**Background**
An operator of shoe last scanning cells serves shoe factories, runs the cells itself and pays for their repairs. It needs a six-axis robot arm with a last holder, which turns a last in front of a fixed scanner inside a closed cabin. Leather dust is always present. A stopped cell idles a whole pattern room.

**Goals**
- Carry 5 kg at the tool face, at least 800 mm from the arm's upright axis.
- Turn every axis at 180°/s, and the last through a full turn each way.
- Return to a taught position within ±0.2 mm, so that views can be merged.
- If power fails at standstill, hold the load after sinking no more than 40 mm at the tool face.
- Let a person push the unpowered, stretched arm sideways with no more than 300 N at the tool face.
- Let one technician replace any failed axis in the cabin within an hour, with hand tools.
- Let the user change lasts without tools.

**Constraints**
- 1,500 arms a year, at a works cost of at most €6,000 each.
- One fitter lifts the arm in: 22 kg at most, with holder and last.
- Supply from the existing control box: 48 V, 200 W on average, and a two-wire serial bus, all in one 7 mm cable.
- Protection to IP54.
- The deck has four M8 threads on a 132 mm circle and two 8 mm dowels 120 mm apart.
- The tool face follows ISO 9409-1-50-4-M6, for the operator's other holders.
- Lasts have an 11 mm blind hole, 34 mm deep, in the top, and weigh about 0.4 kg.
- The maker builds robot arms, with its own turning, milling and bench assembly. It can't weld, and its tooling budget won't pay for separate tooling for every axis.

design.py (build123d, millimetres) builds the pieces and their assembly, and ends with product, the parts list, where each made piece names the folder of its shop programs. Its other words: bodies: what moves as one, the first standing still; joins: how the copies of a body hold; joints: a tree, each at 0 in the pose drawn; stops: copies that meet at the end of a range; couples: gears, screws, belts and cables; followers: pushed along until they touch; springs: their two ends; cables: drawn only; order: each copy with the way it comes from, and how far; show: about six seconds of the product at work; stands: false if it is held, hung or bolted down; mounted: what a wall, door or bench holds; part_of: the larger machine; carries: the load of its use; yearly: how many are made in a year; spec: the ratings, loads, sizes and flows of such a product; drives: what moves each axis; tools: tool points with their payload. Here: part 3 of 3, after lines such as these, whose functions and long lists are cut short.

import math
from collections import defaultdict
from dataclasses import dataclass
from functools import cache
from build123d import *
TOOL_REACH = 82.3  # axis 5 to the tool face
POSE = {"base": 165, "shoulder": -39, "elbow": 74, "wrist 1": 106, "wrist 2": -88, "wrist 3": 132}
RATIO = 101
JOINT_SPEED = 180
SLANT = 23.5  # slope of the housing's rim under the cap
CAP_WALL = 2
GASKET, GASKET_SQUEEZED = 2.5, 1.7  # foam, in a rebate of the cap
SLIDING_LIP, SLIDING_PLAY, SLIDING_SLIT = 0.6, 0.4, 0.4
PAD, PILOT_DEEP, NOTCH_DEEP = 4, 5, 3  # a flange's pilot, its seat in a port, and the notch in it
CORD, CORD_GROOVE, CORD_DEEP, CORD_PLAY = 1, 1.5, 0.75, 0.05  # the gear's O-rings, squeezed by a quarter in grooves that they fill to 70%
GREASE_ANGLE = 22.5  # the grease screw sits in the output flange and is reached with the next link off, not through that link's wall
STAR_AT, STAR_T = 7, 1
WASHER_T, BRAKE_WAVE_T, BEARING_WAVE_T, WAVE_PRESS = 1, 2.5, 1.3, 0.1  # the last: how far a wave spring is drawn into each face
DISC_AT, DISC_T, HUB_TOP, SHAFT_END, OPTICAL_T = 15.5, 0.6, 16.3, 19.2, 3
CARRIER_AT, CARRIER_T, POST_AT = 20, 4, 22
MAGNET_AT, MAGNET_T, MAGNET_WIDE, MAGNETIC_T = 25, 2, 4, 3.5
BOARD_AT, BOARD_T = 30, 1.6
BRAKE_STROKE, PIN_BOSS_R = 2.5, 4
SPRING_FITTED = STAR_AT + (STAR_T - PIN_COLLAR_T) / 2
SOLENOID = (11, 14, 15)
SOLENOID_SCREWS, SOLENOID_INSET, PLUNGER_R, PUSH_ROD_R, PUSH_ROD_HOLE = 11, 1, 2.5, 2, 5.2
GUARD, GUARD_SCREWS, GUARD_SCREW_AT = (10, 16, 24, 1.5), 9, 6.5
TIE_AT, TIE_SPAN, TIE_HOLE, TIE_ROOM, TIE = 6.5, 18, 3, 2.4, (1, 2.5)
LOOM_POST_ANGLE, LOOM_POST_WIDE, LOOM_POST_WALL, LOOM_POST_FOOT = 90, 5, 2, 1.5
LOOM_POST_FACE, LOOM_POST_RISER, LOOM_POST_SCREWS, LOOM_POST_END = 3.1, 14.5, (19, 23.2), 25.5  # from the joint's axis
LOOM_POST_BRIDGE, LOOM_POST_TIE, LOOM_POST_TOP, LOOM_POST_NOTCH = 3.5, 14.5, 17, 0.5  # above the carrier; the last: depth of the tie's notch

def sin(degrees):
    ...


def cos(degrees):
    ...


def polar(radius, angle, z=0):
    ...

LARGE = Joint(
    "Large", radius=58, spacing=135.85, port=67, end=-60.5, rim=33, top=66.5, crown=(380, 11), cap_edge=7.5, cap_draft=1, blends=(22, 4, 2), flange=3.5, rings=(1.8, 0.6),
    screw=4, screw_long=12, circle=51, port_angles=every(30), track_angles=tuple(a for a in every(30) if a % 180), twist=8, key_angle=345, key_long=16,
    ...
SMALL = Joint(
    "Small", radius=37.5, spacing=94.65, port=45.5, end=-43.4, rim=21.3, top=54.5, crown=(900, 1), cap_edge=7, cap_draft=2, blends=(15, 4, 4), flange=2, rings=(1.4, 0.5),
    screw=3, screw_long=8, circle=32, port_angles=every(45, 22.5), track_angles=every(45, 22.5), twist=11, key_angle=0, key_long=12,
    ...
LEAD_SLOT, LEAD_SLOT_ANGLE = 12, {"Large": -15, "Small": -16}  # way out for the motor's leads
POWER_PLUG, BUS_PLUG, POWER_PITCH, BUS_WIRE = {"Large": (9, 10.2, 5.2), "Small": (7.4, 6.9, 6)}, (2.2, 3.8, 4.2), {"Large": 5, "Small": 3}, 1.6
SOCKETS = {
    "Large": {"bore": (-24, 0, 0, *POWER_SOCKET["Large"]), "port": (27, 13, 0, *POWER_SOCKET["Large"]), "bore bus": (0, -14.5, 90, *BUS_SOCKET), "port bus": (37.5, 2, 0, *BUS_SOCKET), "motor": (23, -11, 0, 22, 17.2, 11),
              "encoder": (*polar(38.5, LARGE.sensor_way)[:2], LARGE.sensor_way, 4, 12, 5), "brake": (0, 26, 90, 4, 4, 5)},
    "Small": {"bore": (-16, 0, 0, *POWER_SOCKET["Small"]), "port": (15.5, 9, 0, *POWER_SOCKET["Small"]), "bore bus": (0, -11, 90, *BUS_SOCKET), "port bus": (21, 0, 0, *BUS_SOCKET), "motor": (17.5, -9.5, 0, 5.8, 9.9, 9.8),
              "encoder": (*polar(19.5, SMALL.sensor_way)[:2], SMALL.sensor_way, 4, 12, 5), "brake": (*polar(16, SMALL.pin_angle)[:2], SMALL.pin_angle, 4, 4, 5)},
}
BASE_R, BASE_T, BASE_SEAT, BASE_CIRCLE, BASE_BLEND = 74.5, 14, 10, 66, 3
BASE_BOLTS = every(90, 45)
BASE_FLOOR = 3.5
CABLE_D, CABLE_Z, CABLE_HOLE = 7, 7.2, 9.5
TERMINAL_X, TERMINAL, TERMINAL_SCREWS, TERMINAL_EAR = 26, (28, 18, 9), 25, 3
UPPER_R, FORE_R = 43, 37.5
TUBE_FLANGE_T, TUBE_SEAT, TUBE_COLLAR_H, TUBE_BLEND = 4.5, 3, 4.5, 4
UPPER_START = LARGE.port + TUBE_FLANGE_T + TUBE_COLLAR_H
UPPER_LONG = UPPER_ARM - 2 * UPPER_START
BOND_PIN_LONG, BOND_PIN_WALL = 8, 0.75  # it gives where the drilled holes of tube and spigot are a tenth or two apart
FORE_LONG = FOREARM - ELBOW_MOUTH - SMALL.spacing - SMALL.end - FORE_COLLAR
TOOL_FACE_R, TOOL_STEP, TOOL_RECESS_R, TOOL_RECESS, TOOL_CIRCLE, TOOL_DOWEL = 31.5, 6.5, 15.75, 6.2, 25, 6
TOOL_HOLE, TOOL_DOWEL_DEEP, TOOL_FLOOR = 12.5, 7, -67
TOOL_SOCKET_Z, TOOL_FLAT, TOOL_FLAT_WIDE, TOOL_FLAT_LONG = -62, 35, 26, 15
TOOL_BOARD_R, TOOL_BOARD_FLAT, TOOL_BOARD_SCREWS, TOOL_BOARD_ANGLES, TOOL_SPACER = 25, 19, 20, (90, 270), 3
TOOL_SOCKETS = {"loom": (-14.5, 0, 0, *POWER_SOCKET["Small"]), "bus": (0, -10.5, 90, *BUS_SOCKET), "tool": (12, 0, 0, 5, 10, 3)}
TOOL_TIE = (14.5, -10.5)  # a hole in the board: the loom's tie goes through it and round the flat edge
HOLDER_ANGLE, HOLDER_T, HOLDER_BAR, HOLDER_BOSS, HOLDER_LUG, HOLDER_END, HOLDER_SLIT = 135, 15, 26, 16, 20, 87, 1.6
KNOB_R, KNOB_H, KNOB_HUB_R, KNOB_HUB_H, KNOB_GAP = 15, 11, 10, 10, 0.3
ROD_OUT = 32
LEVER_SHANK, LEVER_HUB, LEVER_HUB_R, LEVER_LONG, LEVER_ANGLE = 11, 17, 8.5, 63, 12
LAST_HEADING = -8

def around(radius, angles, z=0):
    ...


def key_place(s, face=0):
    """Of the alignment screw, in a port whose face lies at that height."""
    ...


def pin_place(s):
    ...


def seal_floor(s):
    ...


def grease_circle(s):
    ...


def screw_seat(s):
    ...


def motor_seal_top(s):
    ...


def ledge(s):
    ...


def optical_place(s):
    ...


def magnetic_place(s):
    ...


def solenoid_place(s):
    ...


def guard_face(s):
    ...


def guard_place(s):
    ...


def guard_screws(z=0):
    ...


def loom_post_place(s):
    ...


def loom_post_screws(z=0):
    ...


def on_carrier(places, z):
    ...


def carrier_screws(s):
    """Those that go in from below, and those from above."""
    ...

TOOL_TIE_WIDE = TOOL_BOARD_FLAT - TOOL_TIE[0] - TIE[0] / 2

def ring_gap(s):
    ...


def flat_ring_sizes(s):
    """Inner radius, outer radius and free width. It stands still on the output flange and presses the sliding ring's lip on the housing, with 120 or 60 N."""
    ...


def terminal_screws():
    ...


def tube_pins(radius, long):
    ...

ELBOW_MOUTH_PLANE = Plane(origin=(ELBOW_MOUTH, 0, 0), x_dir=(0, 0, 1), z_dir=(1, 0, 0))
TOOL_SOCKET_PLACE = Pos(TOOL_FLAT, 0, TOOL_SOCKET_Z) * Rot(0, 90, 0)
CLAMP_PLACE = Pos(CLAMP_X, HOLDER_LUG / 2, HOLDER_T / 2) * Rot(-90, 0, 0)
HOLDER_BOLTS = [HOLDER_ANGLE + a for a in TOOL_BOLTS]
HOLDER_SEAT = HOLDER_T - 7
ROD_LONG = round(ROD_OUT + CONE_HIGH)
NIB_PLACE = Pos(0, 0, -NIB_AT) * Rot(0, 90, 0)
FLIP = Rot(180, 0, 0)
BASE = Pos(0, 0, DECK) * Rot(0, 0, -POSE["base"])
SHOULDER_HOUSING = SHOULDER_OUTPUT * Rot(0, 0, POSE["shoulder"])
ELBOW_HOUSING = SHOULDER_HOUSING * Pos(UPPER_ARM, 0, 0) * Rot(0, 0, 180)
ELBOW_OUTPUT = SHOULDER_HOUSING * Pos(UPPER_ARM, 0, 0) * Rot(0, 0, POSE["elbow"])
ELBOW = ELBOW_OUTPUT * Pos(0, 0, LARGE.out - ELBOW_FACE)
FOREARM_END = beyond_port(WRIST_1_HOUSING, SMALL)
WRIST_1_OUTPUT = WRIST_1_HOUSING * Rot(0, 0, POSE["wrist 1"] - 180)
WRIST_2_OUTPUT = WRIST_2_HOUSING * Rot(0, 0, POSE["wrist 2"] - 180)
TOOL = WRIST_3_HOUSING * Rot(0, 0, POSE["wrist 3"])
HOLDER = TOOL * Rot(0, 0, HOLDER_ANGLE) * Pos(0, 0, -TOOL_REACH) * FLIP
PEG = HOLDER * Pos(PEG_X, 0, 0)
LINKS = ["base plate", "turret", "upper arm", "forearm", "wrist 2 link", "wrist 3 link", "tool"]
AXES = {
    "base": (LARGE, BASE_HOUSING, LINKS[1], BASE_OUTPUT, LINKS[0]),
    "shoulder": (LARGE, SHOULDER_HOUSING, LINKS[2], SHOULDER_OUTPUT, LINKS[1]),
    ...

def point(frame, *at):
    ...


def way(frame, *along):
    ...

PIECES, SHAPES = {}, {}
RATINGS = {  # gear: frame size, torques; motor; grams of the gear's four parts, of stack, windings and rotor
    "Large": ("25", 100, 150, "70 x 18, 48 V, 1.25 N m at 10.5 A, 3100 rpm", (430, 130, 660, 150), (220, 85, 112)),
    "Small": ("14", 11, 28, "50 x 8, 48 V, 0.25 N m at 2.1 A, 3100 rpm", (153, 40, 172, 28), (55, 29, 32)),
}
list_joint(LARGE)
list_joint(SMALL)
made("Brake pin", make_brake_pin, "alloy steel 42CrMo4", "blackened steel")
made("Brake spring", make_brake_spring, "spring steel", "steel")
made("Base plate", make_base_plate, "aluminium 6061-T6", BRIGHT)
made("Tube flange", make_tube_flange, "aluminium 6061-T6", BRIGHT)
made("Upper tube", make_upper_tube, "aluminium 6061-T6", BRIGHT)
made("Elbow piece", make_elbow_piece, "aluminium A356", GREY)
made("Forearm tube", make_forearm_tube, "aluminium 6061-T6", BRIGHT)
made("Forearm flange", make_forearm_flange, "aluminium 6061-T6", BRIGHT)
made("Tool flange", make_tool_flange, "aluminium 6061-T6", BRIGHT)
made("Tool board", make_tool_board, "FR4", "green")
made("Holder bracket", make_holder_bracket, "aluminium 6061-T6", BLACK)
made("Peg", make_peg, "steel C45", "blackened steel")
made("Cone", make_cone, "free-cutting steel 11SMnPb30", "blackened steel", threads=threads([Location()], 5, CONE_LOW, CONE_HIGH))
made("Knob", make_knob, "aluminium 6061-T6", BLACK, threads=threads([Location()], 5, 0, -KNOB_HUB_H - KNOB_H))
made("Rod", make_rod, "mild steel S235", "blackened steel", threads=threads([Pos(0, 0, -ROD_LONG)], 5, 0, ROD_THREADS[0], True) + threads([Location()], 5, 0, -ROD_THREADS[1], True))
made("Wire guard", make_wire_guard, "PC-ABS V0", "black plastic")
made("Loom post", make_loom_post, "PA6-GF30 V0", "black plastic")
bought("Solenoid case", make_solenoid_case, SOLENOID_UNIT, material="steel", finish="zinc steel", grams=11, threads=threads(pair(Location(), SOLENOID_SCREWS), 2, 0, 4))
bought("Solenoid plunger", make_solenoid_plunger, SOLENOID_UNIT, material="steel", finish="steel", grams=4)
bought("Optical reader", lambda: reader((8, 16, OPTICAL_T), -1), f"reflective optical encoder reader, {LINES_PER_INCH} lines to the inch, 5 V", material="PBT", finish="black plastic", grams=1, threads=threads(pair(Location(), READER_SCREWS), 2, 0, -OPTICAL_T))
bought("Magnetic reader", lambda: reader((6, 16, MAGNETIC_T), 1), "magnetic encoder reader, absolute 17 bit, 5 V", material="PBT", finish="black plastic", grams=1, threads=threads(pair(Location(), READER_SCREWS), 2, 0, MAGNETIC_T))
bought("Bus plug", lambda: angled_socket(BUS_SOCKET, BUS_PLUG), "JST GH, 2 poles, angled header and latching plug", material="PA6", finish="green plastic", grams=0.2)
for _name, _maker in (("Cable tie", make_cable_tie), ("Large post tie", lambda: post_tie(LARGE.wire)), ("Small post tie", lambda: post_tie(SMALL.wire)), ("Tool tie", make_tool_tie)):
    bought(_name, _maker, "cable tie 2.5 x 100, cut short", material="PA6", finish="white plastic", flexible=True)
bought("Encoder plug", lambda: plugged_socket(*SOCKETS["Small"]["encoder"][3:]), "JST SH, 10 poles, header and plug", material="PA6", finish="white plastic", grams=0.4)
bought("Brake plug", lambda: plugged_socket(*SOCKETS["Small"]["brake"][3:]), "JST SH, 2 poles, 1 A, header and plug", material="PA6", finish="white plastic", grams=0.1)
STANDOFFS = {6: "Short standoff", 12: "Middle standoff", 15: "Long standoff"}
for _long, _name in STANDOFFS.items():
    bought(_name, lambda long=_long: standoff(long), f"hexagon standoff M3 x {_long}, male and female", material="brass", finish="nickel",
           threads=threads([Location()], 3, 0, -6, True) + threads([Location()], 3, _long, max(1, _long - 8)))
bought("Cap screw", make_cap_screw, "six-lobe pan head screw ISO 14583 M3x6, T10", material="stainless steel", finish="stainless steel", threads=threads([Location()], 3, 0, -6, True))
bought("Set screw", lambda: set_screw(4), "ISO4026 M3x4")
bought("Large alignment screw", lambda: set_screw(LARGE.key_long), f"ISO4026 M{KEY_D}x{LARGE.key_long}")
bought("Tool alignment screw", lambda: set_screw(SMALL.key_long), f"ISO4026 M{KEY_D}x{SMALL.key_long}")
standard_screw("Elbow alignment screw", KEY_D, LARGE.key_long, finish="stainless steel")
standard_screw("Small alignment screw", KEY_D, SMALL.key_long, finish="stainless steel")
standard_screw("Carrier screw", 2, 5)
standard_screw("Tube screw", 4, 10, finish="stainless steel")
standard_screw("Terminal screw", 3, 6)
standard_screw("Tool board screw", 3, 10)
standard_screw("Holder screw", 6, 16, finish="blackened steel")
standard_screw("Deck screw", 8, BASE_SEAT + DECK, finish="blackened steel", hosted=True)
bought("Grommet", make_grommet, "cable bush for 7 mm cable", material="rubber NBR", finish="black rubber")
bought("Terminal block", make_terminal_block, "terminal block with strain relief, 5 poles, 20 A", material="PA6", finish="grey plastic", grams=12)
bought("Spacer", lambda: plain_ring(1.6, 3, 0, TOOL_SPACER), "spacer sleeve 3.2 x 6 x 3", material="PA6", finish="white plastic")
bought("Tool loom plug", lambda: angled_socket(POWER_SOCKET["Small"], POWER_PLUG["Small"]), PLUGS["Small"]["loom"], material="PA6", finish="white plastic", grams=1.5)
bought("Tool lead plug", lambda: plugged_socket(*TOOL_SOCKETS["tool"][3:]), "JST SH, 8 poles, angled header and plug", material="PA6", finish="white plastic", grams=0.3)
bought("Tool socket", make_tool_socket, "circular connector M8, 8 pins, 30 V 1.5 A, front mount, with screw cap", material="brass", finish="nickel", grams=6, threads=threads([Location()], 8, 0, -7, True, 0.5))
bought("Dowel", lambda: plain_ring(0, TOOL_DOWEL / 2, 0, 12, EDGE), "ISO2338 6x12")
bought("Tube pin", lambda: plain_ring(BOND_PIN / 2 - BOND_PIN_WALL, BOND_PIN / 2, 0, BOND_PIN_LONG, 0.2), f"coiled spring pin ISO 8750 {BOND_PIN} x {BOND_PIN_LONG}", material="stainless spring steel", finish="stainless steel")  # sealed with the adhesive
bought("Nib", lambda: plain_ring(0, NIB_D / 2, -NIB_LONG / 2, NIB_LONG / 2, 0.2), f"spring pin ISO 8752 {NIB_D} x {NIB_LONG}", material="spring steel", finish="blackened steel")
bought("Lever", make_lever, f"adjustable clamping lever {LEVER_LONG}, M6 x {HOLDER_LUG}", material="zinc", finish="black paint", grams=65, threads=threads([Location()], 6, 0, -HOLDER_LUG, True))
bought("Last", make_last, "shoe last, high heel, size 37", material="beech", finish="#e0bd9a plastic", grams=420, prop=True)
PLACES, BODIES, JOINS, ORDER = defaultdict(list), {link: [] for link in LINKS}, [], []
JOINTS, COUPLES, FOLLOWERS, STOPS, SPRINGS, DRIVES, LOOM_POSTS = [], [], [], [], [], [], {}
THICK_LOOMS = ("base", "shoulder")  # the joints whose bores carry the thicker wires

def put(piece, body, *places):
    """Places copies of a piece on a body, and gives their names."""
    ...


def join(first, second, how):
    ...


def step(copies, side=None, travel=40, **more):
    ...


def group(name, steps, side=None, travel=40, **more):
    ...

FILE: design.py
def build_joint(axis):
    """Places what one joint is built from. Gives the steps that build it up to its encoders, and those that tie the port's loom and fit the board."""
    s, at, link, out, carried = AXES[axis]
    n, spun, slip, brake, up, down = s.name, f"{axis} rotor", f"{axis} brake star", f"{axis} brake", way(at, 0, 0, 1), way(at, 0, 0, -1)
    level, deck, posts = lambda z: at * Pos(0, 0, z), lambda z: at * Pos(0, 0, s.deck + z), [a for a, _ in s.posts]

    case = put(f"{n} housing", link, at)
    stack, coils = put(f"{n} stator", link, at), put(f"{n} windings", link, at)
    shaft, magnets = put(f"{n} motor shaft", spun, at), put(f"{n} rotor", spun, at)
    front, rear = [put(f"{n} bearing inner ring", spun, level(z)) + put(f"{n} bearing outer ring", link, level(z)) for z in (s.shoulder - s.bearing_w, s.rear)]
    plate, seal = put(f"{n} bearing plate", link, at), put(f"{n} motor seal", link, level(motor_seal_top(s)) * FLIP)
    outer, flexspline, spline, cam = put(f"{n} gear outer ring", link, at), put(f"{n} flexspline", link, at), put(f"{n} circular spline", carried, out), put(f"{n} wave generator", spun, at)
    flange, sleeve, lip = put(f"{n} output flange", carried, out), put(f"{n} cable sleeve", carried, out), put(f"{n} output seal", carried, out * Pos(0, 0, seal_floor(s)))
    grease = put("Set screw", carried, out * around(grease_circle(s), [GREASE_ANGLE], s.out - PAD)[0] * FLIP)
    # The O-rings shut the grease room at both bolted faces; grease holds them in their grooves while the gear goes on.
    cords = put(f"{n} output O-ring", carried, out * Pos(0, 0, s.gear_face - CORD_DEEP / 2)), put(f"{n} plate O-ring", link, level(s.shoulder - s.plate + CORD_DEEP / 2))
    join(stack, case, "glue"), join(magnets, shaft, "glue"), join([front[0], rear[0]] + cam, shaft, "press"), join(seal, plate, "press"), join(lip, flange, "press"), join(sleeve, flange, "glue")
    steps = [step(case), step(stack + coils, down, 90), step(put(f"{n} bearing spring", link, level(s.rear + s.bearing_w)), down, 90),
             *group(f"{axis} motor shaft", [step(shaft), step(magnets, up, 60), step(rear, up, 40), step(front, down, 45)], down, 110),
             *group(f"{axis} bearing plate", [step(plate), step(seal, up, 20), step(cords[1], down, 20)], down, 60), step(outer + flexspline + spline + cam, down, 60),
             step(put(f"{n} gear screw", link, *[at * p * FLIP for p in around(s.circle, s.gear_angles, s.gear_face + s.spline_h)]), down, 50),
             *group(f"{axis} output", [step(flange), step(lip, up, 10), step(sleeve, down, 130), step(grease, down, 10), step(cords[0], up, 10)], down, 130),
             step(put(f"{n} output screw", carried, *[out * p * FLIP for p in around(s.spline_circle, s.output_angles, screw_seat(s))]), down, 20)]

    washers, star = put(f"{n} friction washer", spun, level(ledge(s)), deck(STAR_AT + STAR_T)), put(f"{n} brake star", slip, deck(STAR_AT))
    wave, clip = put(f"{n} brake wave spring", spun, deck(STAR_AT + STAR_T + WASHER_T)), put(f"{n} circlip", spun, deck(HUB_TOP))
    hub, disc = put(f"{n} encoder hub", spun, at), put(f"{n} encoder disc", spun, deck(DISC_AT))
    join(disc, hub, "glue"), join(hub, shaft, "glue")  # the hub's bore is wetted thinly with retaining compound, which bears the slip torque at 0.4 MPa
    # Each stack is washed, then its star's pockets are filled and its faces wiped with the bearings' lithium grease (NLGI 2, no solid lubricant).
    # Slip test of each stack, shut with hub and circlip before the hub is bonded: a key in the keyway holds the shaft, and a torque wrench with a fork turns the star.
    #   After twenty turns it has to slip both ways at 1.5 to 1.9 N m (large) or 0.2 to 0.35 N m (small), or it gets another spring. Then the hub comes off, and its seat is degreased for the bond.
    steps += [step(copy, up, 70) for copy in (washers[:1], star, washers[1:], wave, hub, clip, disc)]  # a press holds the hub down while the circlip goes on

    seat, coil_at, guard_at, catch = at * pin_place(s), at * solenoid_place(s), at * guard_place(s), f"{brake} pin"
    spring, pin, carrier = put("Brake spring", link, seat), put("Brake pin", catch, seat), put(f"{n} carrier plate", link, deck(CARRIER_AT))
    coil, plunger, guard, tie = put("Solenoid case", link, coil_at), put("Solenoid plunger", brake, coil_at), put("Wire guard", link, guard_at), put("Cable tie", link, guard_at * Pos(0, 0, TIE_AT))
    readers = put("Optical reader", link, at * optical_place(s)), put("Magnetic reader", link, at * magnetic_place(s))
    steady = put(f"{n} sleeve bearing inner ring", carried, out * Pos(0, 0, s.deck + CARRIER_AT)) + put(f"{n} sleeve bearing outer ring", link, deck(CARRIER_AT))
    below, above = (on_carrier(places, s.deck + POST_AT) for places in carrier_screws(s))
    from_below = put("Carrier screw", link, *[at * p * FLIP for p in below], *[guard_at * p for p in guard_screws(GUARD[3])])
    from_above = put("Carrier screw", link, *[at * p for p in above])
    magnet, board = put(f"{n} magnet ring", carried, out * Pos(0, 0, s.deck + MAGNET_AT)), put(f"{n} drive board", link, deck(BOARD_AT))
    plugs = [put(piece, link, deck(BOARD_AT + BOARD_T) * Pos(*SOCKETS[n][key][:2], 0) * Rot(0, 0, SOCKETS[n][key][2]))[0]
             for key, piece in (("bore", f"{n} loom plug"), ("port", f"{n} loom plug"), ("bore bus", "Bus plug"), ("port bus", "Bus plug"), ("motor", f"{n} motor plug"), ("encoder", "Encoder plug"), ("brake", "Brake plug"))]
    post_at = at * loom_post_place(s)
    post, post_screws = put("Loom post", link, post_at), put("Carrier screw", link, *[post_at * p for p in loom_post_screws(LOOM_POST_FOOT)])
    LOOM_POSTS[axis] = post
    join(tie, guard, "tie")
    join(steady[1:], carrier, "glue"), join(magnet + steady[:1], sleeve, "glue")  # with a retaining compound that lets go under a puller
    join(plugs, board, "solder")  # the header is soldered, and its plug pulls out
    steps += [step(spring, up, 70), step(pin, up, 70),
              *group(f"{axis} carrier", [step(carrier), step(steady, up, 10), step(coil + plunger, up, 20), step(readers[1], up, 10), step(guard, down, 10), step(from_below, down, 20), step(readers[0], down, 10), step(from_above, up, 10)], up, 70),
              step(put(STANDOFFS[6], link, *[at * p for p in around(s.post_circle, posts, s.deck + CARRIER_AT + CARRIER_T)]), up, 40), step(magnet, up, 40), step(post, up, 40), step(post_screws, up, 40)]
    wiring = [step(tie, in_place="tied"), *group(f"{axis} board", [step(board), step(plugs, up, 10)], up, 40),
              step([put(STANDOFFS[round(floor - CAP_WALL - s.deck - BOARD_AT - BOARD_T)], link, at * around(s.post_circle, [a], s.deck + BOARD_AT + BOARD_T)[0])[0] for a, floor in s.posts], up, 30)]

    inward = LINKS.index(link) < LINKS.index(carried)
    # The range is the drive's. Beyond about 165 degrees from straight the elbow brings the wrist against the shoulder, which the program has to avoid.
    JOINTS.append({"name": axis, "type": "hinge", "on": link if inward else carried, "moves": carried if inward else link, "at": point(at, 0, 0, s.end), "axis": up,
                   "range": [-360 - POSE[axis], 360 - POSE[axis]], "after": {brake: BRAKE_STROKE}})
    JOINTS.append({"name": spun, "type": "hinge", "on": link, "moves": spun, "at": point(at, 0, 0, s.shoulder), "axis": up})
    JOINTS.append({"name": slip, "type": "hinge", "on": spun, "moves": slip, "at": point(deck(STAR_AT), 0, 0, 0), "axis": up, "after": {brake: BRAKE_STROKE}, "holds_by": washers[1:] + star})
    JOINTS.append({"name": brake, "type": "slide", "on": link, "moves": brake, "at": point(coil_at, 0, 0, 0), "axis": down, "range": [0, BRAKE_STROKE]})
    JOINTS.append({"name": catch, "type": "slide", "on": link, "moves": catch, "at": point(seat, 0, 0, 0), "axis": down, "range": [0, BRAKE_STROKE]})
    FOLLOWERS.append({"joint": catch, "between": pin + plunger, "toward": -1})
    STOPS.extend({"joint": brake, "at": end, "between": plunger + coil} for end in (0, BRAKE_STROKE))
    SPRINGS.append({"copy": spring[0], "from": [link, point(seat, 0, 0, 0)], "to": [catch, point(seat, 0, 0, SPRING_FITTED)]})
    COUPLES.append({"follows": spun, "drive": axis, "ratio": RATIO if inward else -RATIO, "between": cam + spline, "unit": True})
    # With the arm stretched, 5 kg on top of holder and last ask 101 N m of the shoulder, just over its continuous rating.
    DRIVES.append({"joint": axis, "by": stack + magnets, "rated": RATINGS[n][1], "peak": RATINGS[n][2], "speed": JOINT_SPEED, "brake": True})
    return steps, wiring


def bench_joint(axis):
    """A whole joint without its cap, with its port's loom tied, plugged and hanging out of the port."""
    steps, wiring = build_joint(axis)
    return steps + wiring


def close_joint(axis):
    """The loom that has come up the sleeve is plugged and tied to the post; then the cap goes on."""
    s, at, link, *_ = AXES[axis]
    up, tie = way(at, 0, 0, 1), put(f"{'Large' if axis in THICK_LOOMS else 'Small'} post tie", link, at * loom_post_place(s) * Pos(0, 0, LOOM_POST_TIE))
    join(tie, LOOM_POSTS[axis], "tie")
    return [step(tie, in_place="tied"), step(put(f"{s.name} gasket", link, at * Pos(0, 0, GASKET_SQUEEZED / 2 / cos(SLANT)) * s.rim_plane.offset(-GASKET / 2).location), up, 70), step(put(f"{s.name} cap", link, at), up, 70),
            step(put("Cap screw", link, *[at * around(s.post_circle, [a], floor)[0] for a, floor in s.posts]), up, 25)]


def preset(s, out, link):
    """The joining screws, in the port that this output meets."""
    return step(put(f"{s.name} joining screw", link, *[out * p for p in around(s.circle, s.track_angles, s.out + s.flange)]), way(out, 0, 0, 1), 15)


def twist_on(name, steps, s, out, flange_moves):
    """Brings a group onto its neighbour, with the screws preset in one of the two, and twists it home."""
    side = 1 if flange_moves else -1
    return group(name, steps, way(out, 0, 0, side), 12, turn={"at": point(out, 0, 0, s.out), "axis": way(out, 0, 0, 1), "angle": -side * s.twist})


def align(screw, s, port, link):
    """port: a frame on the port's face."""
    place = port * key_place(s)
    return step(put(f"{screw} alignment screw", link, place), way(place, 0, 0, 1), s.key_long + 2)


def cover_gap(s, out, link):
    """The slit sliding ring is opened and laid in the gap; the flat ring, which waits on the housing, is pulled over it."""
    low, wide = s.out + s.flange, flat_ring_sizes(s)[2]
    return [step(put(f"{s.name} sliding ring", link, out * Pos(0, 0, low + SLIDING_PLAY)), in_place="opened"),
            step(put(f"{s.name} flat ring", link, out * Pos(0, 0, low + (ring_gap(s) - SLIDING_LIP - wide) / 2)), in_place="wound")]


def pin_bonds(pipe, ends, frame, radius, long, link):
    """The spigots go in wet with adhesive, and the pins before it sets; a jig holds both faces true until it has."""
    places = [frame * p for p in tube_pins(radius, long)]
    pins = put("Tube pin", link, *[p * Pos(0, 0, -BOND_PIN_LONG) for p in places])
    for pin, end in zip(pins, ends):
        join([pin], pipe + [end], "press"), join([end], pipe, "glue")
    return step(pins, way(places[0], 0, 0, 1), 15)


def beside_tube(screws, end):
    """The screws of a tube's flange come in from the side, and then along the tube."""
    return [step([screw], path=[[20 * v for v in way(end, 0, 0, 1)], [30 * v for v in way(end, *polar(1, a))]]) for screw, a in zip(screws, LARGE.port_angles)]


def build_arm():
    """Each loom is fitted at one end on the bench: to the terminal block, to a joint's port, or to the tool board. As a link goes on, the loom's free plugs are drawn up the neighbour's sleeve, one after the other.
    The shoulder's loom runs from port to port, so the elbow gets its tie and board once it is on the tube. The caps stay off until all looms are in."""
    up = [0, 0, 1]
    plate, bush = put("Base plate", LINKS[0], BASE), put("Grommet", LINKS[0], BASE * Pos(BASE_R, 0, CABLE_Z) * Rot(0, 90, 0))
    join(bush, plate, "press")
    ORDER.extend([step(plate), step(bush, way(BASE, 1, 0, 0), 20), step(put("Terminal block", LINKS[0], BASE * Pos(TERMINAL_X, 0, BASE_FLOOR)), up),
                  step(put("Terminal screw", LINKS[0], *[BASE * p * Pos(0, 0, TERMINAL_EAR) for p in terminal_screws()]), up),
                  step(put("Deck screw", LINKS[0], *[BASE * p for p in around(BASE_CIRCLE, BASE_BOLTS, BASE_SEAT)]), up)])
    for axis in ("base", "shoulder"):
        s, _, _, out, carried = AXES[axis]
        ORDER.extend([preset(s, out, carried), *twist_on(f"{axis} joint", bench_joint(axis), s, out, True), align("Large", s, out * Pos(0, 0, s.out), carried), *cover_gap(s, out, carried)])

    ends = [frame * LARGE.port_plane.location for frame in (SHOULDER_HOUSING, ELBOW_HOUSING)]
    along, back = way(ends[0], 0, 0, 1), way(ends[1], 0, 0, 1)
    pipe_at = ends[0] * Pos(0, 0, UPPER_START - LARGE.port) * Rot(0, 0, 180)
    pipe, flanges = put("Upper tube", LINKS[2], pipe_at), put("Tube flange", LINKS[2], *ends)
    screws = [put("Tube screw", LINKS[2], *[end * p for p in around(LARGE.circle, LARGE.port_angles, TUBE_SEAT)]) for end in ends]
    steps = [step(pipe), step(flanges[:1], back), step(flanges[1:], along), pin_bonds(pipe, flanges, pipe_at, UPPER_R, UPPER_LONG, LINKS[2])]
    elbow, wiring = build_joint("elbow")
    ORDER.extend([*group("upper tube", steps, along), align("Large", LARGE, ends[0], LINKS[2]), *beside_tube(screws[0], ends[0]),
                  *group("elbow joint", elbow, along), align("Large", LARGE, ends[1], LINKS[2]), *beside_tube(screws[1], ends[1]), *wiring])

    bend, mouth = put("Elbow piece", LINKS[3], ELBOW), ELBOW * ELBOW_MOUTH_PLANE.location
    pipe, flange = put("Forearm tube", LINKS[3], mouth), put("Forearm flange", LINKS[3], FOREARM_END)
    steps = [step(bend), step(pipe, way(mouth, 0, 0, 1)), step(flange, way(mouth, 0, 0, 1)), pin_bonds(pipe, bend + flange, mouth, FORE_R, FORE_LONG, LINKS[3]), preset(LARGE, ELBOW_OUTPUT, LINKS[3])]
    ORDER.extend([*twist_on("forearm", steps, LARGE, ELBOW_OUTPUT, False), align("Elbow", LARGE, ELBOW_OUTPUT * Pos(0, 0, LARGE.out), LINKS[3]), *cover_gap(LARGE, ELBOW_OUTPUT, LINKS[3])])
    for axis, out in (("wrist 1", FOREARM_END), ("wrist 2", WRIST_1_OUTPUT), ("wrist 3", WRIST_2_OUTPUT)):
        link = AXES[axis][2]
        ORDER.extend([*twist_on(f"{axis} joint", bench_joint(axis) + [preset(SMALL, out, link)], SMALL, out, False), align("Small", SMALL, out * Pos(0, 0, SMALL.out), link), *cover_gap(SMALL, out, link)])

    hand, inward, outward, posts = LINKS[6], way(TOOL, 0, 0, 1), way(TOOL, 0, 0, -1), [TOOL * p for p in around(TOOL_BOARD_SCREWS, TOOL_BOARD_ANGLES, TOOL_FLOOR)]
    board_at = TOOL * Pos(0, 0, TOOL_FLOOR + TOOL_SPACER)
    board = put("Tool board", hand, board_at)
    plugs = [put(piece, hand, board_at * Pos(*TOOL_SOCKETS[key][:2], BOARD_T) * Rot(0, 0, TOOL_SOCKETS[key][2]))[0] for key, piece in (("loom", "Tool loom plug"), ("bus", "Bus plug"), ("tool", "Tool lead plug"))]
    tie = put("Tool tie", hand, board_at * Pos(TOOL_BOARD_FLAT - TOOL_TIE_WIDE / 2, TOOL_TIE[1], BOARD_T) * Rot(90, 0, 90))
    join(plugs, board, "solder"), join(tie, board, "tie")
    steps = [step(put("Tool flange", hand, TOOL)), step(put("Tool socket", hand, TOOL * TOOL_SOCKET_PLACE), way(TOOL, 1, 0, 0), 15), step(put("Spacer", hand, *posts), inward),
             *group("tool board", [step(board), step(plugs, inward, 10), step(tie, in_place="tied")], inward), step(put("Tool board screw", hand, *[p * Pos(0, 0, TOOL_SPACER + BOARD_T) for p in posts]), inward), preset(SMALL, TOOL, hand)]
    ORDER.extend([*twist_on("tool flange", steps, SMALL, TOOL, False), align("Tool", SMALL, TOOL * Pos(0, 0, SMALL.out), hand), *cover_gap(SMALL, TOOL, hand)])
    for axis in AXES:
        ORDER.extend(close_joint(axis))

    bracket, dowel = put("Holder bracket", hand, HOLDER), put("Dowel", hand, HOLDER * around(TOOL_CIRCLE, [HOLDER_ANGLE], -5.5)[0])
    peg, cone, rod, last = put("Peg", hand, PEG), put("Cone", hand, PEG), put("Rod", hand, PEG * Pos(0, 0, ROD_LONG - ROD_OUT)), put("Last", hand, PEG * Rot(0, 0, 180 + LAST_HEADING))
    nib = put("Nib", hand, PEG * Pos(0, 0, ROD_LONG - ROD_OUT) * NIB_PLACE)
    join(nib, rod, "press"), join(dowel, bracket, "press"), join(peg, bracket, "clamp"), join(cone, rod, "glue")
    join(last, peg, "clamp")  # the knob draws the cone in, and the tip's four fingers spread in the last's hole; it is drawn unspread
    ORDER.extend([*group("holder", [step(bracket), step(dowel, inward, 15)], outward, 15),
                  step(put("Holder screw", hand, *[HOLDER * p for p in around(TOOL_CIRCLE, HOLDER_BOLTS, HOLDER_SEAT)]), outward, 30), step(peg, outward, 25),
                  step(put("Lever", hand, HOLDER * CLAMP_PLACE * Rot(0, 0, 180 - LEVER_ANGLE)), way(HOLDER, 0, 1, 0), 25),
                  *group("draw rod", [step(rod), step(nib, way(PEG, 1, 0, 0), 15), step(cone, outward, 15)], outward, ROD_LONG), step(put("Knob", hand, PEG * Pos(0, 0, -KNOB_GAP)), inward, 33), step(last, outward, 45)])


build_arm()

# ================================================================ cables
# Rails: 48 V from the control box, fused there at 12 A. It runs in the red and black wires (ETFE, 1.5 mm2 up to the elbow, 1 mm2 beyond) from the base's terminal block to each drive board in turn, and on to the tool board.
#   The plugs bear 15 A in the large joints and 12.5 A in the wrists. Each wrist board has a 10 A fuse at its inlet, and the tool board one of 1 A; three wrists and the tool draw 6.3 A rated and 9 A peak.
#   The base cable's earth core ends on the terminal block's foot, which is screwed to the base plate.
#   Each drive board makes 12 V, 1 A (gate drivers, brake solenoid; 0.76 A at most). A second step-down converter makes 5 V from it (2 A; the encoders take 75 mA), and a regulator 3.3 V from that (250 mA; controller and transceiver take 63).
#   The tool board makes 24 V, 0.6 A for the M8 socket.
# Braking: the control box's chopper and its 3.3 ohm resistor (900 W at 55 V) lie on the arm's side of the contactors, so the rail stays under 55 V also when the supply is cut.
# Stop: the drives brake; after 0.5 s the box's two-channel relay opens both contactors and leaves that resistor across the rail.
#   Under 41 V each board's converter shuts itself off, which is more than a motor makes at full speed (38 V): gate drivers and solenoid lose their supply whatever the controller and the brake switch do.
# Each motor: three phase leads to its board's bridge (large 16 A peak, small 3 A). The bridge's hybrid capacitors bear 6.8 A and 1.5 A of ripple.
# Each solenoid: two leads to the board's brake switch, 0.67 A to pull in and 0.24 A to hold; the motor first backs the star off the pin, and then proves the release by half a turn each way at low current.
# Each optical and each magnetic reader: one cable of five cores to the board's encoder plug. The stop button is on the pendant, and the fan in the control box.
#   The magnet ring's run-out is mapped against the motor's encoder when the joint is run in.
# Each length that twists is tied at both ends: to the post over its joint's board, and to the next port's guard or the tool board (the base's lies in the terminal block's strain relief).
#   It is fine-stranded, has 5 mm of slack, and lies in a braided sleeve, which isn't drawn
# Every board has a TVS array on the bus pair, by its plugs
# The RS-485 bus, a twisted black and white pair with plugs of its own that ends in 120 ohms on the tool board, is drawn as one grey cable, and the base cable only as far as the deck
CABLES = []
LOOM = ((1, "red plastic"), (0, "black plastic"), (-1, "grey plastic"))
LOOP_BEND = 3.2  # radius of a loom's loop, in diameters of its wire
LOOM_LANE, LEAD_LANE = 3.6, -4.6  # where the loom and the motor's leads lie on the wire guard


def route(link, frame, *points):
    return [[link, point(frame, *at), way(frame, *along)] for at, along in points]


def backward(through):
    return [[link, at, [-v for v in along]] for link, at, along in through[::-1]]


def cable(d, finish, through):
    CABLES.append({"d": d, "finish": finish, "through": through})


def from_plug(size, k, name, top):
    """Where wire k of a loom leaves its angled plug, and which way."""
    x, y, turn, depth, _, height = size
    across = (k - 0.5) * POWER_PITCH[name] * (k >= 0)
    return (x + depth / 2 * cos(turn), y + depth / 2 * sin(turn) + across, top + height / 2), polar(1, turn)


def past_guard(s, y):
    """Down the outside of the wire guard, under its tie."""
    return [((guard_face(s) + TIE_ROOM / 2, y, s.deck + CARRIER_AT - z), (0, 0, -1)) for z in (TIE_AT - 2, GUARD[1] - 2)]


def through_bore(axis, k, lane):
    """From its plug a wire makes a loop that stands still, and comes down under the post's tie into the sleeve."""
    s, at, link, out, carried = AXES[axis]
    power, top = (LARGE if axis in THICK_LOOMS else SMALL).wire, s.deck + BOARD_AT + BOARD_T
    start, wire = from_plug(SOCKETS[s.name]["bore" if k >= 0 else "bore bus"], k, s.name, top), power if k >= 0 else BUS_WIRE
    x, y = (power * (0.5 - k) - BUS_WIRE / 2 if k >= 0 else power), LOOM_POST_FACE - wire / 2
    bend, tie, low = LOOP_BEND * wire, s.deck + CARRIER_AT + CARRIER_T + LOOM_POST_TIE, start[0][2]
    if k >= 0:  # in front of the post
        front, high = y - (2 - k) * (wire + 0.2), low + bend
        loop = [((x, front, low), (1, 0, 0)), ((x + bend, front, low), (1, 0, 0)), ((x + 2 * bend, front + wire / 2, high), (0, 0.15, 1)), ((x + bend, front + wire + 0.2, high + bend), (-1, 0, 0))]
    else:  # beside it, and over its top
        side, low, high = x + wire + 0.4, top + wire / 2, tie + TIE[1]
        loop = [((side, y - wire / 2, low), (0.2, 1, 0)), ((side + 0.4, y + bend, low + 1), (0, 1, 0.2)), ((side, y + 2 * bend, high - 1.5), (-0.1, 0, 1)), ((x + 0.5, y + bend, high + bend), (-0.1, -1, 0))]
    held = [((x, y, z), (0, 0, -1)) for z in (high, s.deck + MAGNET_AT)]
    return route(link, at, start, *loop, *held) + route(carried, out, ((0, lane * (s.wire + 0.3), s.out), (0, 0, -1)))


def on_tool_board(k):
    """From its plug round to the tie at the board's edge, and in a slack loop back to the axis."""
    top, bend, power = TOOL_FLOOR + TOOL_SPACER + BOARD_T, LOOP_BEND * SMALL.wire, k >= 0
    start, aside = from_plug(TOOL_SOCKETS["loom" if power else "bus"], k, SMALL.name, top), (k - 0.5) * (SMALL.wire + 0.1) * power
    x, y, z = TOOL_BOARD_FLAT - TOOL_TIE_WIDE / 2, TOOL_TIE[1], top + (SMALL.wire / 2 if power else SMALL.wire + BUS_WIRE / 2 - 0.3)
    middle, turn, over = x - bend - 1, bend + 1 + aside, top + TOOL_SOCKETS["tool"][5] + 1.2
    first = ((middle, aside + 1, over), (1, 0, 0)) if power else ((middle - 3, -2, over), (1, 0, 0.1))
    return route(LINKS[6], TOOL, start, first, ((x + aside, y + 1.5, z), (0, -1, 0)), ((x + aside, y - 2, z), (0, -1, 0)), ((middle, y - 2 - turn, z + 1), (-1, 0, 0.2)),
                 ((middle - turn, y - 2, z + 4.5), (-0.15, 1, 0.25)), ((-aside, 1.5 - BUS_WIRE * (not power), SMALL.out), (0, 0, 1)))


def through_port(axis, k, lane):
    s, at, link, *_ = AXES[axis]
    start, x = from_plug(SOCKETS[s.name]["port" if k >= 0 else "port bus"], k, s.name, s.deck + BOARD_AT + BOARD_T), guard_face(s) + TIE_ROOM / 2
    bow = x + s.wire * (s is LARGE)  # clear of the board's edge
    return route(link, at, start, ((bow, start[0][1], start[0][2] - bow + start[0][0]), (0, 0, -1)), *past_guard(s, LOOM_LANE + k * (s.wire + 0.3)), ((x + 4.5 * s.wire, lane * (s.wire + 0.3), 0), (1, 0, 0)))


def from_motor_plug(s, y):
    """Over the board's edge, and down through its notch."""
    (at, _, _, depth, _, height), top, x = SOCKETS[s.name]["motor"], s.deck + BOARD_AT + BOARD_T, guard_face(s) + TIE_ROOM / 2
    if s is LARGE:
        return [((at + depth / 2, y, top + height / 2), (1, 0, 0)), ((x - 9, y, top + height / 2), (1, 0, 0)), ((x, y, top + height / 2 - 9), (0, 0, -1))]
    return [((at, y, top + height), (0, 0, 1)), (((at + x) / 2, y, top + height + (x - at) / 2), (1, 0, 0)), ((x, y, top + height), (0, 0, -1)), ((x, y, top - 4), (0, 0, -1))]


def wire_joint(axis):
    s, at, link, *_ = AXES[axis]
    top, lead, slot = s.deck + BOARD_AT + BOARD_T, s.wire - 0.5, LEAD_SLOT_ANGLE[s.name]
    for k, colour in zip((-1, 0, 1), ("yellow plastic", "blue plastic", "brown plastic")):
        start = Rot(0, 0, slot) * Pos(s.stator_r - 3.5, k * (lead + 0.3), s.rear - 1)
        cable(lead, colour, route(link, at, *from_motor_plug(s, SOCKETS[s.name]["motor"][1] + k * (lead + 0.5)), *past_guard(s, LEAD_LANE + k * (lead + 0.3))) + route(link, at * start, ((0, 0, 0), (-1, 0, -1))))
    socket = math.hypot(*SOCKETS[s.name]["brake"][:2])
    for side, colour in ((1, "red plastic"), (-1, "black plastic")):
        x, high = s.pin_circle - SOLENOID_INSET - 4.3, s.deck + CARRIER_AT + CARRIER_T + SOLENOID[2]
        cable(0.8, colour, route(link, at * Rot(0, 0, s.pin_angle), ((x, side * 0.6, high), (0, 0, 1)), (((x + socket) / 2, side * 0.6, high + (x - socket) / 2), (-1, 0, 0)), ((socket, side * 0.6, high), (0, 0, -1)), ((socket, side * 0.6, top + 5), (0, 0, -1))))
    socket, x = math.hypot(*SOCKETS[s.name]["encoder"][:2]), s.board_r - 4.5
    for side, start in ((1, optical_place(s) * Pos(4, 0, -OPTICAL_T / 2)), (-1, magnetic_place(s) * Pos(3, 0, 2))):
        y = side * 2.5
        cable(1.2, "grey plastic", route(link, at * start, ((0, 0, 0), (1, 0, 0))) + route(link, at * Rot(0, 0, s.sensor_way), ((x - 2, y + side * 5, s.deck + 22.5), (0.5, -side, 0.1)), ((x, y, s.deck + 29), (0, 0, 1)), ((x, y, top + 5), (0, 0, 1)),
                                                                                         (((x + socket) / 2, y, top + 5 + (x - socket) / 2), (-1, 0, 0)), ((socket, y, top + 5), (0, 0, -1))))


def wire_arm():
    cable(CABLE_D, "#d8d2c0 plastic", route(LINKS[0], BASE, ((TERMINAL_X + TERMINAL[0] / 2, 0, CABLE_Z), (1, 0, 0)), ((BASE_R + 2, 0, CABLE_Z), (1, 0, 0)), ((BASE_R + 22, 0, CABLE_Z - 11), (1, 0, -1.5))))
    tool = TOOL_FLOOR + TOOL_SPACER + BOARD_T
    for k, colour in LOOM:
        large, small, (thick, thin) = k * (LARGE.wire + 0.3), k * (SMALL.wire + 0.3), (LARGE.wire, SMALL.wire) if k >= 0 else (BUS_WIRE, BUS_WIRE)
        cable(thick, colour, through_bore("base", k, k) + route(LINKS[0], BASE, ((0, large, CABLE_Z + 7.5), (0, 0, -1)), ((9, large, CABLE_Z), (1, 0, 0)), ((TERMINAL_X - TERMINAL[0] / 2, large, CABLE_Z), (1, 0, 0))))
        cable(thick, colour, through_port("base", k, k) + backward(through_bore("shoulder", k, -k)))
        cable(thick, colour, through_port("shoulder", k, k) + backward(through_port("elbow", k, -k)))
        cable(thin, colour, through_bore("elbow", k, k) + route(LINKS[3], ELBOW, ((0, large, 35), (0, 0, -1)), ((35, small, 0), (1, 0, 0))) + backward(through_port("wrist 1", k, k)))
        cable(thin, colour, through_bore("wrist 1", k, -k) + backward(through_port("wrist 2", k, k)))
        cable(thin, colour, through_bore("wrist 2", k, -k) + backward(through_port("wrist 3", k, k)))
        cable(thin, colour, through_bore("wrist 3", k, k)[:-1] + backward(on_tool_board(k)))
    x, _, _, depth, _, height = TOOL_SOCKETS["tool"]
    cable(2, "grey plastic", route(LINKS[6], TOOL, ((x + depth / 2, 0, tool + height / 2), (1, 0, 0)), ((TOOL_FLAT - 7, 0, TOOL_SOCKET_Z + 0.5), (1, 0, 0))))
    for axis in AXES:
        wire_joint(axis)


wire_arm()

def copies(piece):
    shape = SHAPES[piece]()
    return [place * shape for place in PLACES[piece]]


if __name__ == "__main__":
    assembly = Compound(children=[
        *copies("Large housing"),  # Large housing
        *copies("Large cap"),  # Large cap
        *copies("Large gasket"),  # Large gasket
        *copies("Large output flange"),  # Large output flange
        *copies("Large bearing plate"),  # Large bearing plate
        *copies("Large motor shaft"),  # Large motor shaft
        *copies("Large cable sleeve"),  # Large cable sleeve
        *copies("Large encoder hub"),  # Large encoder hub
        *copies("Large brake star"),  # Large brake star
        *copies("Large carrier plate"),  # Large carrier plate
        *copies("Large drive board"),  # Large drive board
        *copies("Large flat ring"),  # Large flat ring
        *copies("Large sliding ring"),  # Large sliding ring
        *copies("Large gear outer ring"),  # Large gear outer ring
        *copies("Large flexspline"),  # Large flexspline
        *copies("Large circular spline"),  # Large circular spline
        *copies("Large wave generator"),  # Large wave generator
        *copies("Large stator"),  # Large stator
        *copies("Large windings"),  # Large windings
        *copies("Large rotor"),  # Large rotor
        *copies("Large bearing inner ring"),  # Large bearing inner ring
        *copies("Large bearing outer ring"),  # Large bearing outer ring
        *copies("Large sleeve bearing inner ring"),  # Large sleeve bearing inner ring
        *copies("Large sleeve bearing outer ring"),  # Large sleeve bearing outer ring
        *copies("Large motor seal"),  # Large motor seal
        *copies("Large output seal"),  # Large output seal
        *copies("Large output O-ring"),  # Large output O-ring
        *copies("Large plate O-ring"),  # Large plate O-ring
        *copies("Large bearing spring"),  # Large bearing spring
        *copies("Large brake wave spring"),  # Large brake wave spring
        *copies("Large friction washer"),  # Large friction washer
        *copies("Large circlip"),  # Large circlip
        *copies("Large encoder disc"),  # Large encoder disc
        *copies("Large magnet ring"),  # Large magnet ring
        *copies("Large loom plug"),  # Large loom plug
        *copies("Large motor plug"),  # Large motor plug
        *copies("Large joining screw"),  # Large joining screw
        *copies("Large gear screw"),  # Large gear screw
        *copies("Large output screw"),  # Large output screw
        *copies("Small housing"),  # Small housing
        *copies("Small cap"),  # Small cap
        *copies("Small gasket"),  # Small gasket
        *copies("Small output flange"),  # Small output flange
        *copies("Small bearing plate"),  # Small bearing plate
        *copies("Small motor shaft"),  # Small motor shaft
        *copies("Small cable sleeve"),  # Small cable sleeve
        *copies("Small encoder hub"),  # Small encoder hub
        *copies("Small brake star"),  # Small brake star
        *copies("Small carrier plate"),  # Small carrier plate
        *copies("Small drive board"),  # Small drive board
        *copies("Small flat ring"),  # Small flat ring
        *copies("Small sliding ring"),  # Small sliding ring
        *copies("Small gear outer ring"),  # Small gear outer ring
        *copies("Small flexspline"),  # Small flexspline
        *copies("Small circular spline"),  # Small circular spline
        *copies("Small wave generator"),  # Small wave generator
        *copies("Small stator"),  # Small stator
        *copies("Small windings"),  # Small windings
        *copies("Small rotor"),  # Small rotor
        *copies("Small bearing inner ring"),  # Small bearing inner ring
        *copies("Small bearing outer ring"),  # Small bearing outer ring
        *copies("Small sleeve bearing inner ring"),  # Small sleeve bearing inner ring
        *copies("Small sleeve bearing outer ring"),  # Small sleeve bearing outer ring
        *copies("Small motor seal"),  # Small motor seal
        *copies("Small output seal"),  # Small output seal
        *copies("Small output O-ring"),  # Small output O-ring
        *copies("Small plate O-ring"),  # Small plate O-ring
        *copies("Small bearing spring"),  # Small bearing spring
        *copies("Small brake wave spring"),  # Small brake wave spring
        *copies("Small friction washer"),  # Small friction washer
        *copies("Small circlip"),  # Small circlip
        *copies("Small encoder disc"),  # Small encoder disc
        *copies("Small magnet ring"),  # Small magnet ring
        *copies("Small loom plug"),  # Small loom plug
        *copies("Small motor plug"),  # Small motor plug
        *copies("Small joining screw"),  # Small joining screw
        *copies("Small gear screw"),  # Small gear screw
        *copies("Small output screw"),  # Small output screw
        *copies("Brake pin"),  # Brake pin
        *copies("Brake spring"),  # Brake spring
        *copies("Base plate"),  # Base plate
        *copies("Tube flange"),  # Tube flange
        *copies("Upper tube"),  # Upper tube
        *copies("Elbow piece"),  # Elbow piece
        *copies("Forearm tube"),  # Forearm tube
        *copies("Forearm flange"),  # Forearm flange
        *copies("Tool flange"),  # Tool flange
        *copies("Tool board"),  # Tool board
        *copies("Holder bracket"),  # Holder bracket
        *copies("Peg"),  # Peg
        *copies("Cone"),  # Cone
        *copies("Knob"),  # Knob
        *copies("Solenoid case"),  # Solenoid case
        *copies("Solenoid plunger"),  # Solenoid plunger
        *copies("Optical reader"),  # Optical reader
        *copies("Magnetic reader"),  # Magnetic reader
        *copies("Wire guard"),  # Wire guard
        *copies("Loom post"),  # Loom post
        *copies("Cable tie"),  # Cable tie
        *copies("Large post tie"),  # Large post tie
        *copies("Small post tie"),  # Small post tie
        *copies("Tool tie"),  # Tool tie
        *copies("Bus plug"),  # Bus plug
        *copies("Encoder plug"),  # Encoder plug
        *copies("Brake plug"),  # Brake plug
        *copies("Short standoff"),  # Short standoff
        *copies("Middle standoff"),  # Middle standoff
        *copies("Long standoff"),  # Long standoff
        *copies("Cap screw"),  # Cap screw
        *copies("Set screw"),  # Set screw
        *copies("Large alignment screw"),  # Large alignment screw
        *copies("Elbow alignment screw"),  # Elbow alignment screw
        *copies("Small alignment screw"),  # Small alignment screw
        *copies("Tool alignment screw"),  # Tool alignment screw
        *copies("Carrier screw"),  # Carrier screw
        *copies("Tube screw"),  # Tube screw
        *copies("Terminal screw"),  # Terminal screw
        *copies("Tool board screw"),  # Tool board screw
        *copies("Holder screw"),  # Holder screw
        *copies("Deck screw"),  # Deck screw
        *copies("Grommet"),  # Grommet
        *copies("Terminal block"),  # Terminal block
        *copies("Spacer"),  # Spacer
        *copies("Tool loom plug"),  # Tool loom plug
        *copies("Tool lead plug"),  # Tool lead plug
        *copies("Tool socket"),  # Tool socket
        *copies("Dowel"),  # Dowel
        *copies("Tube pin"),  # Tube pin
        *copies("Rod"),  # Rod
        *copies("Nib"),  # Nib
        *copies("Lever"),  # Lever
        *copies("Last"),  # Last
    ])

RELEASED = {f"{axis} brake": BRAKE_STROKE for axis in AXES}
product = {
    "name": "Six-axis arm of a shoe last scanner (UR5, CB series, with last holder)",
    "yearly": 1500,
    "pieces": PIECES,
    "bodies": BODIES,
    "joins": JOINS,
    "joints": JOINTS,
    "couples": COUPLES,
    "followers": FOLLOWERS,
    "stops": STOPS,
    "springs": SPRINGS,
    "drives": DRIVES,
    "tools": [{"on": "Tool flange-1", "at": point(TOOL, 0, 0, -TOOL_REACH), "payload_kg": 5}],
    "carries": [{"on": ["Tool flange-1"], "newtons": 49}],
    "cables": CABLES,
    "order": ORDER,
    "show": [{"move": RELEASED, "seconds": 0.3},
             {"move": {"base": 20, "shoulder": 10, "elbow": -15, "wrist 1": 70, "wrist 2": -30, "wrist 3": -30}, "seconds": 1.3},
             {"move": {"base": -15, "shoulder": -8, "elbow": 14, "wrist 1": 155, "wrist 2": 0, "wrist 3": -200}, "seconds": 1.4},
             {"move": {"wrist 3": 170}, "seconds": 2.1},
             {"move": {"base": 10, "wrist 1": 70, "wrist 2": -35, "wrist 3": 0}, "seconds": 1.1},
             {"move": {axis: 0 for axis in AXES}, "seconds": 0.9}],
    "stands": False,
    "mounted": ["Base plate-1"],
    "part_of": "shoe last scanning cell",
    "spec": {"grams": 19200, "volts": 48, "watts": 200, "ip": 54, "mates": [["Base plate-1", "PCD 132"], ["Tool flange-1", "PCD 50"]]},
}
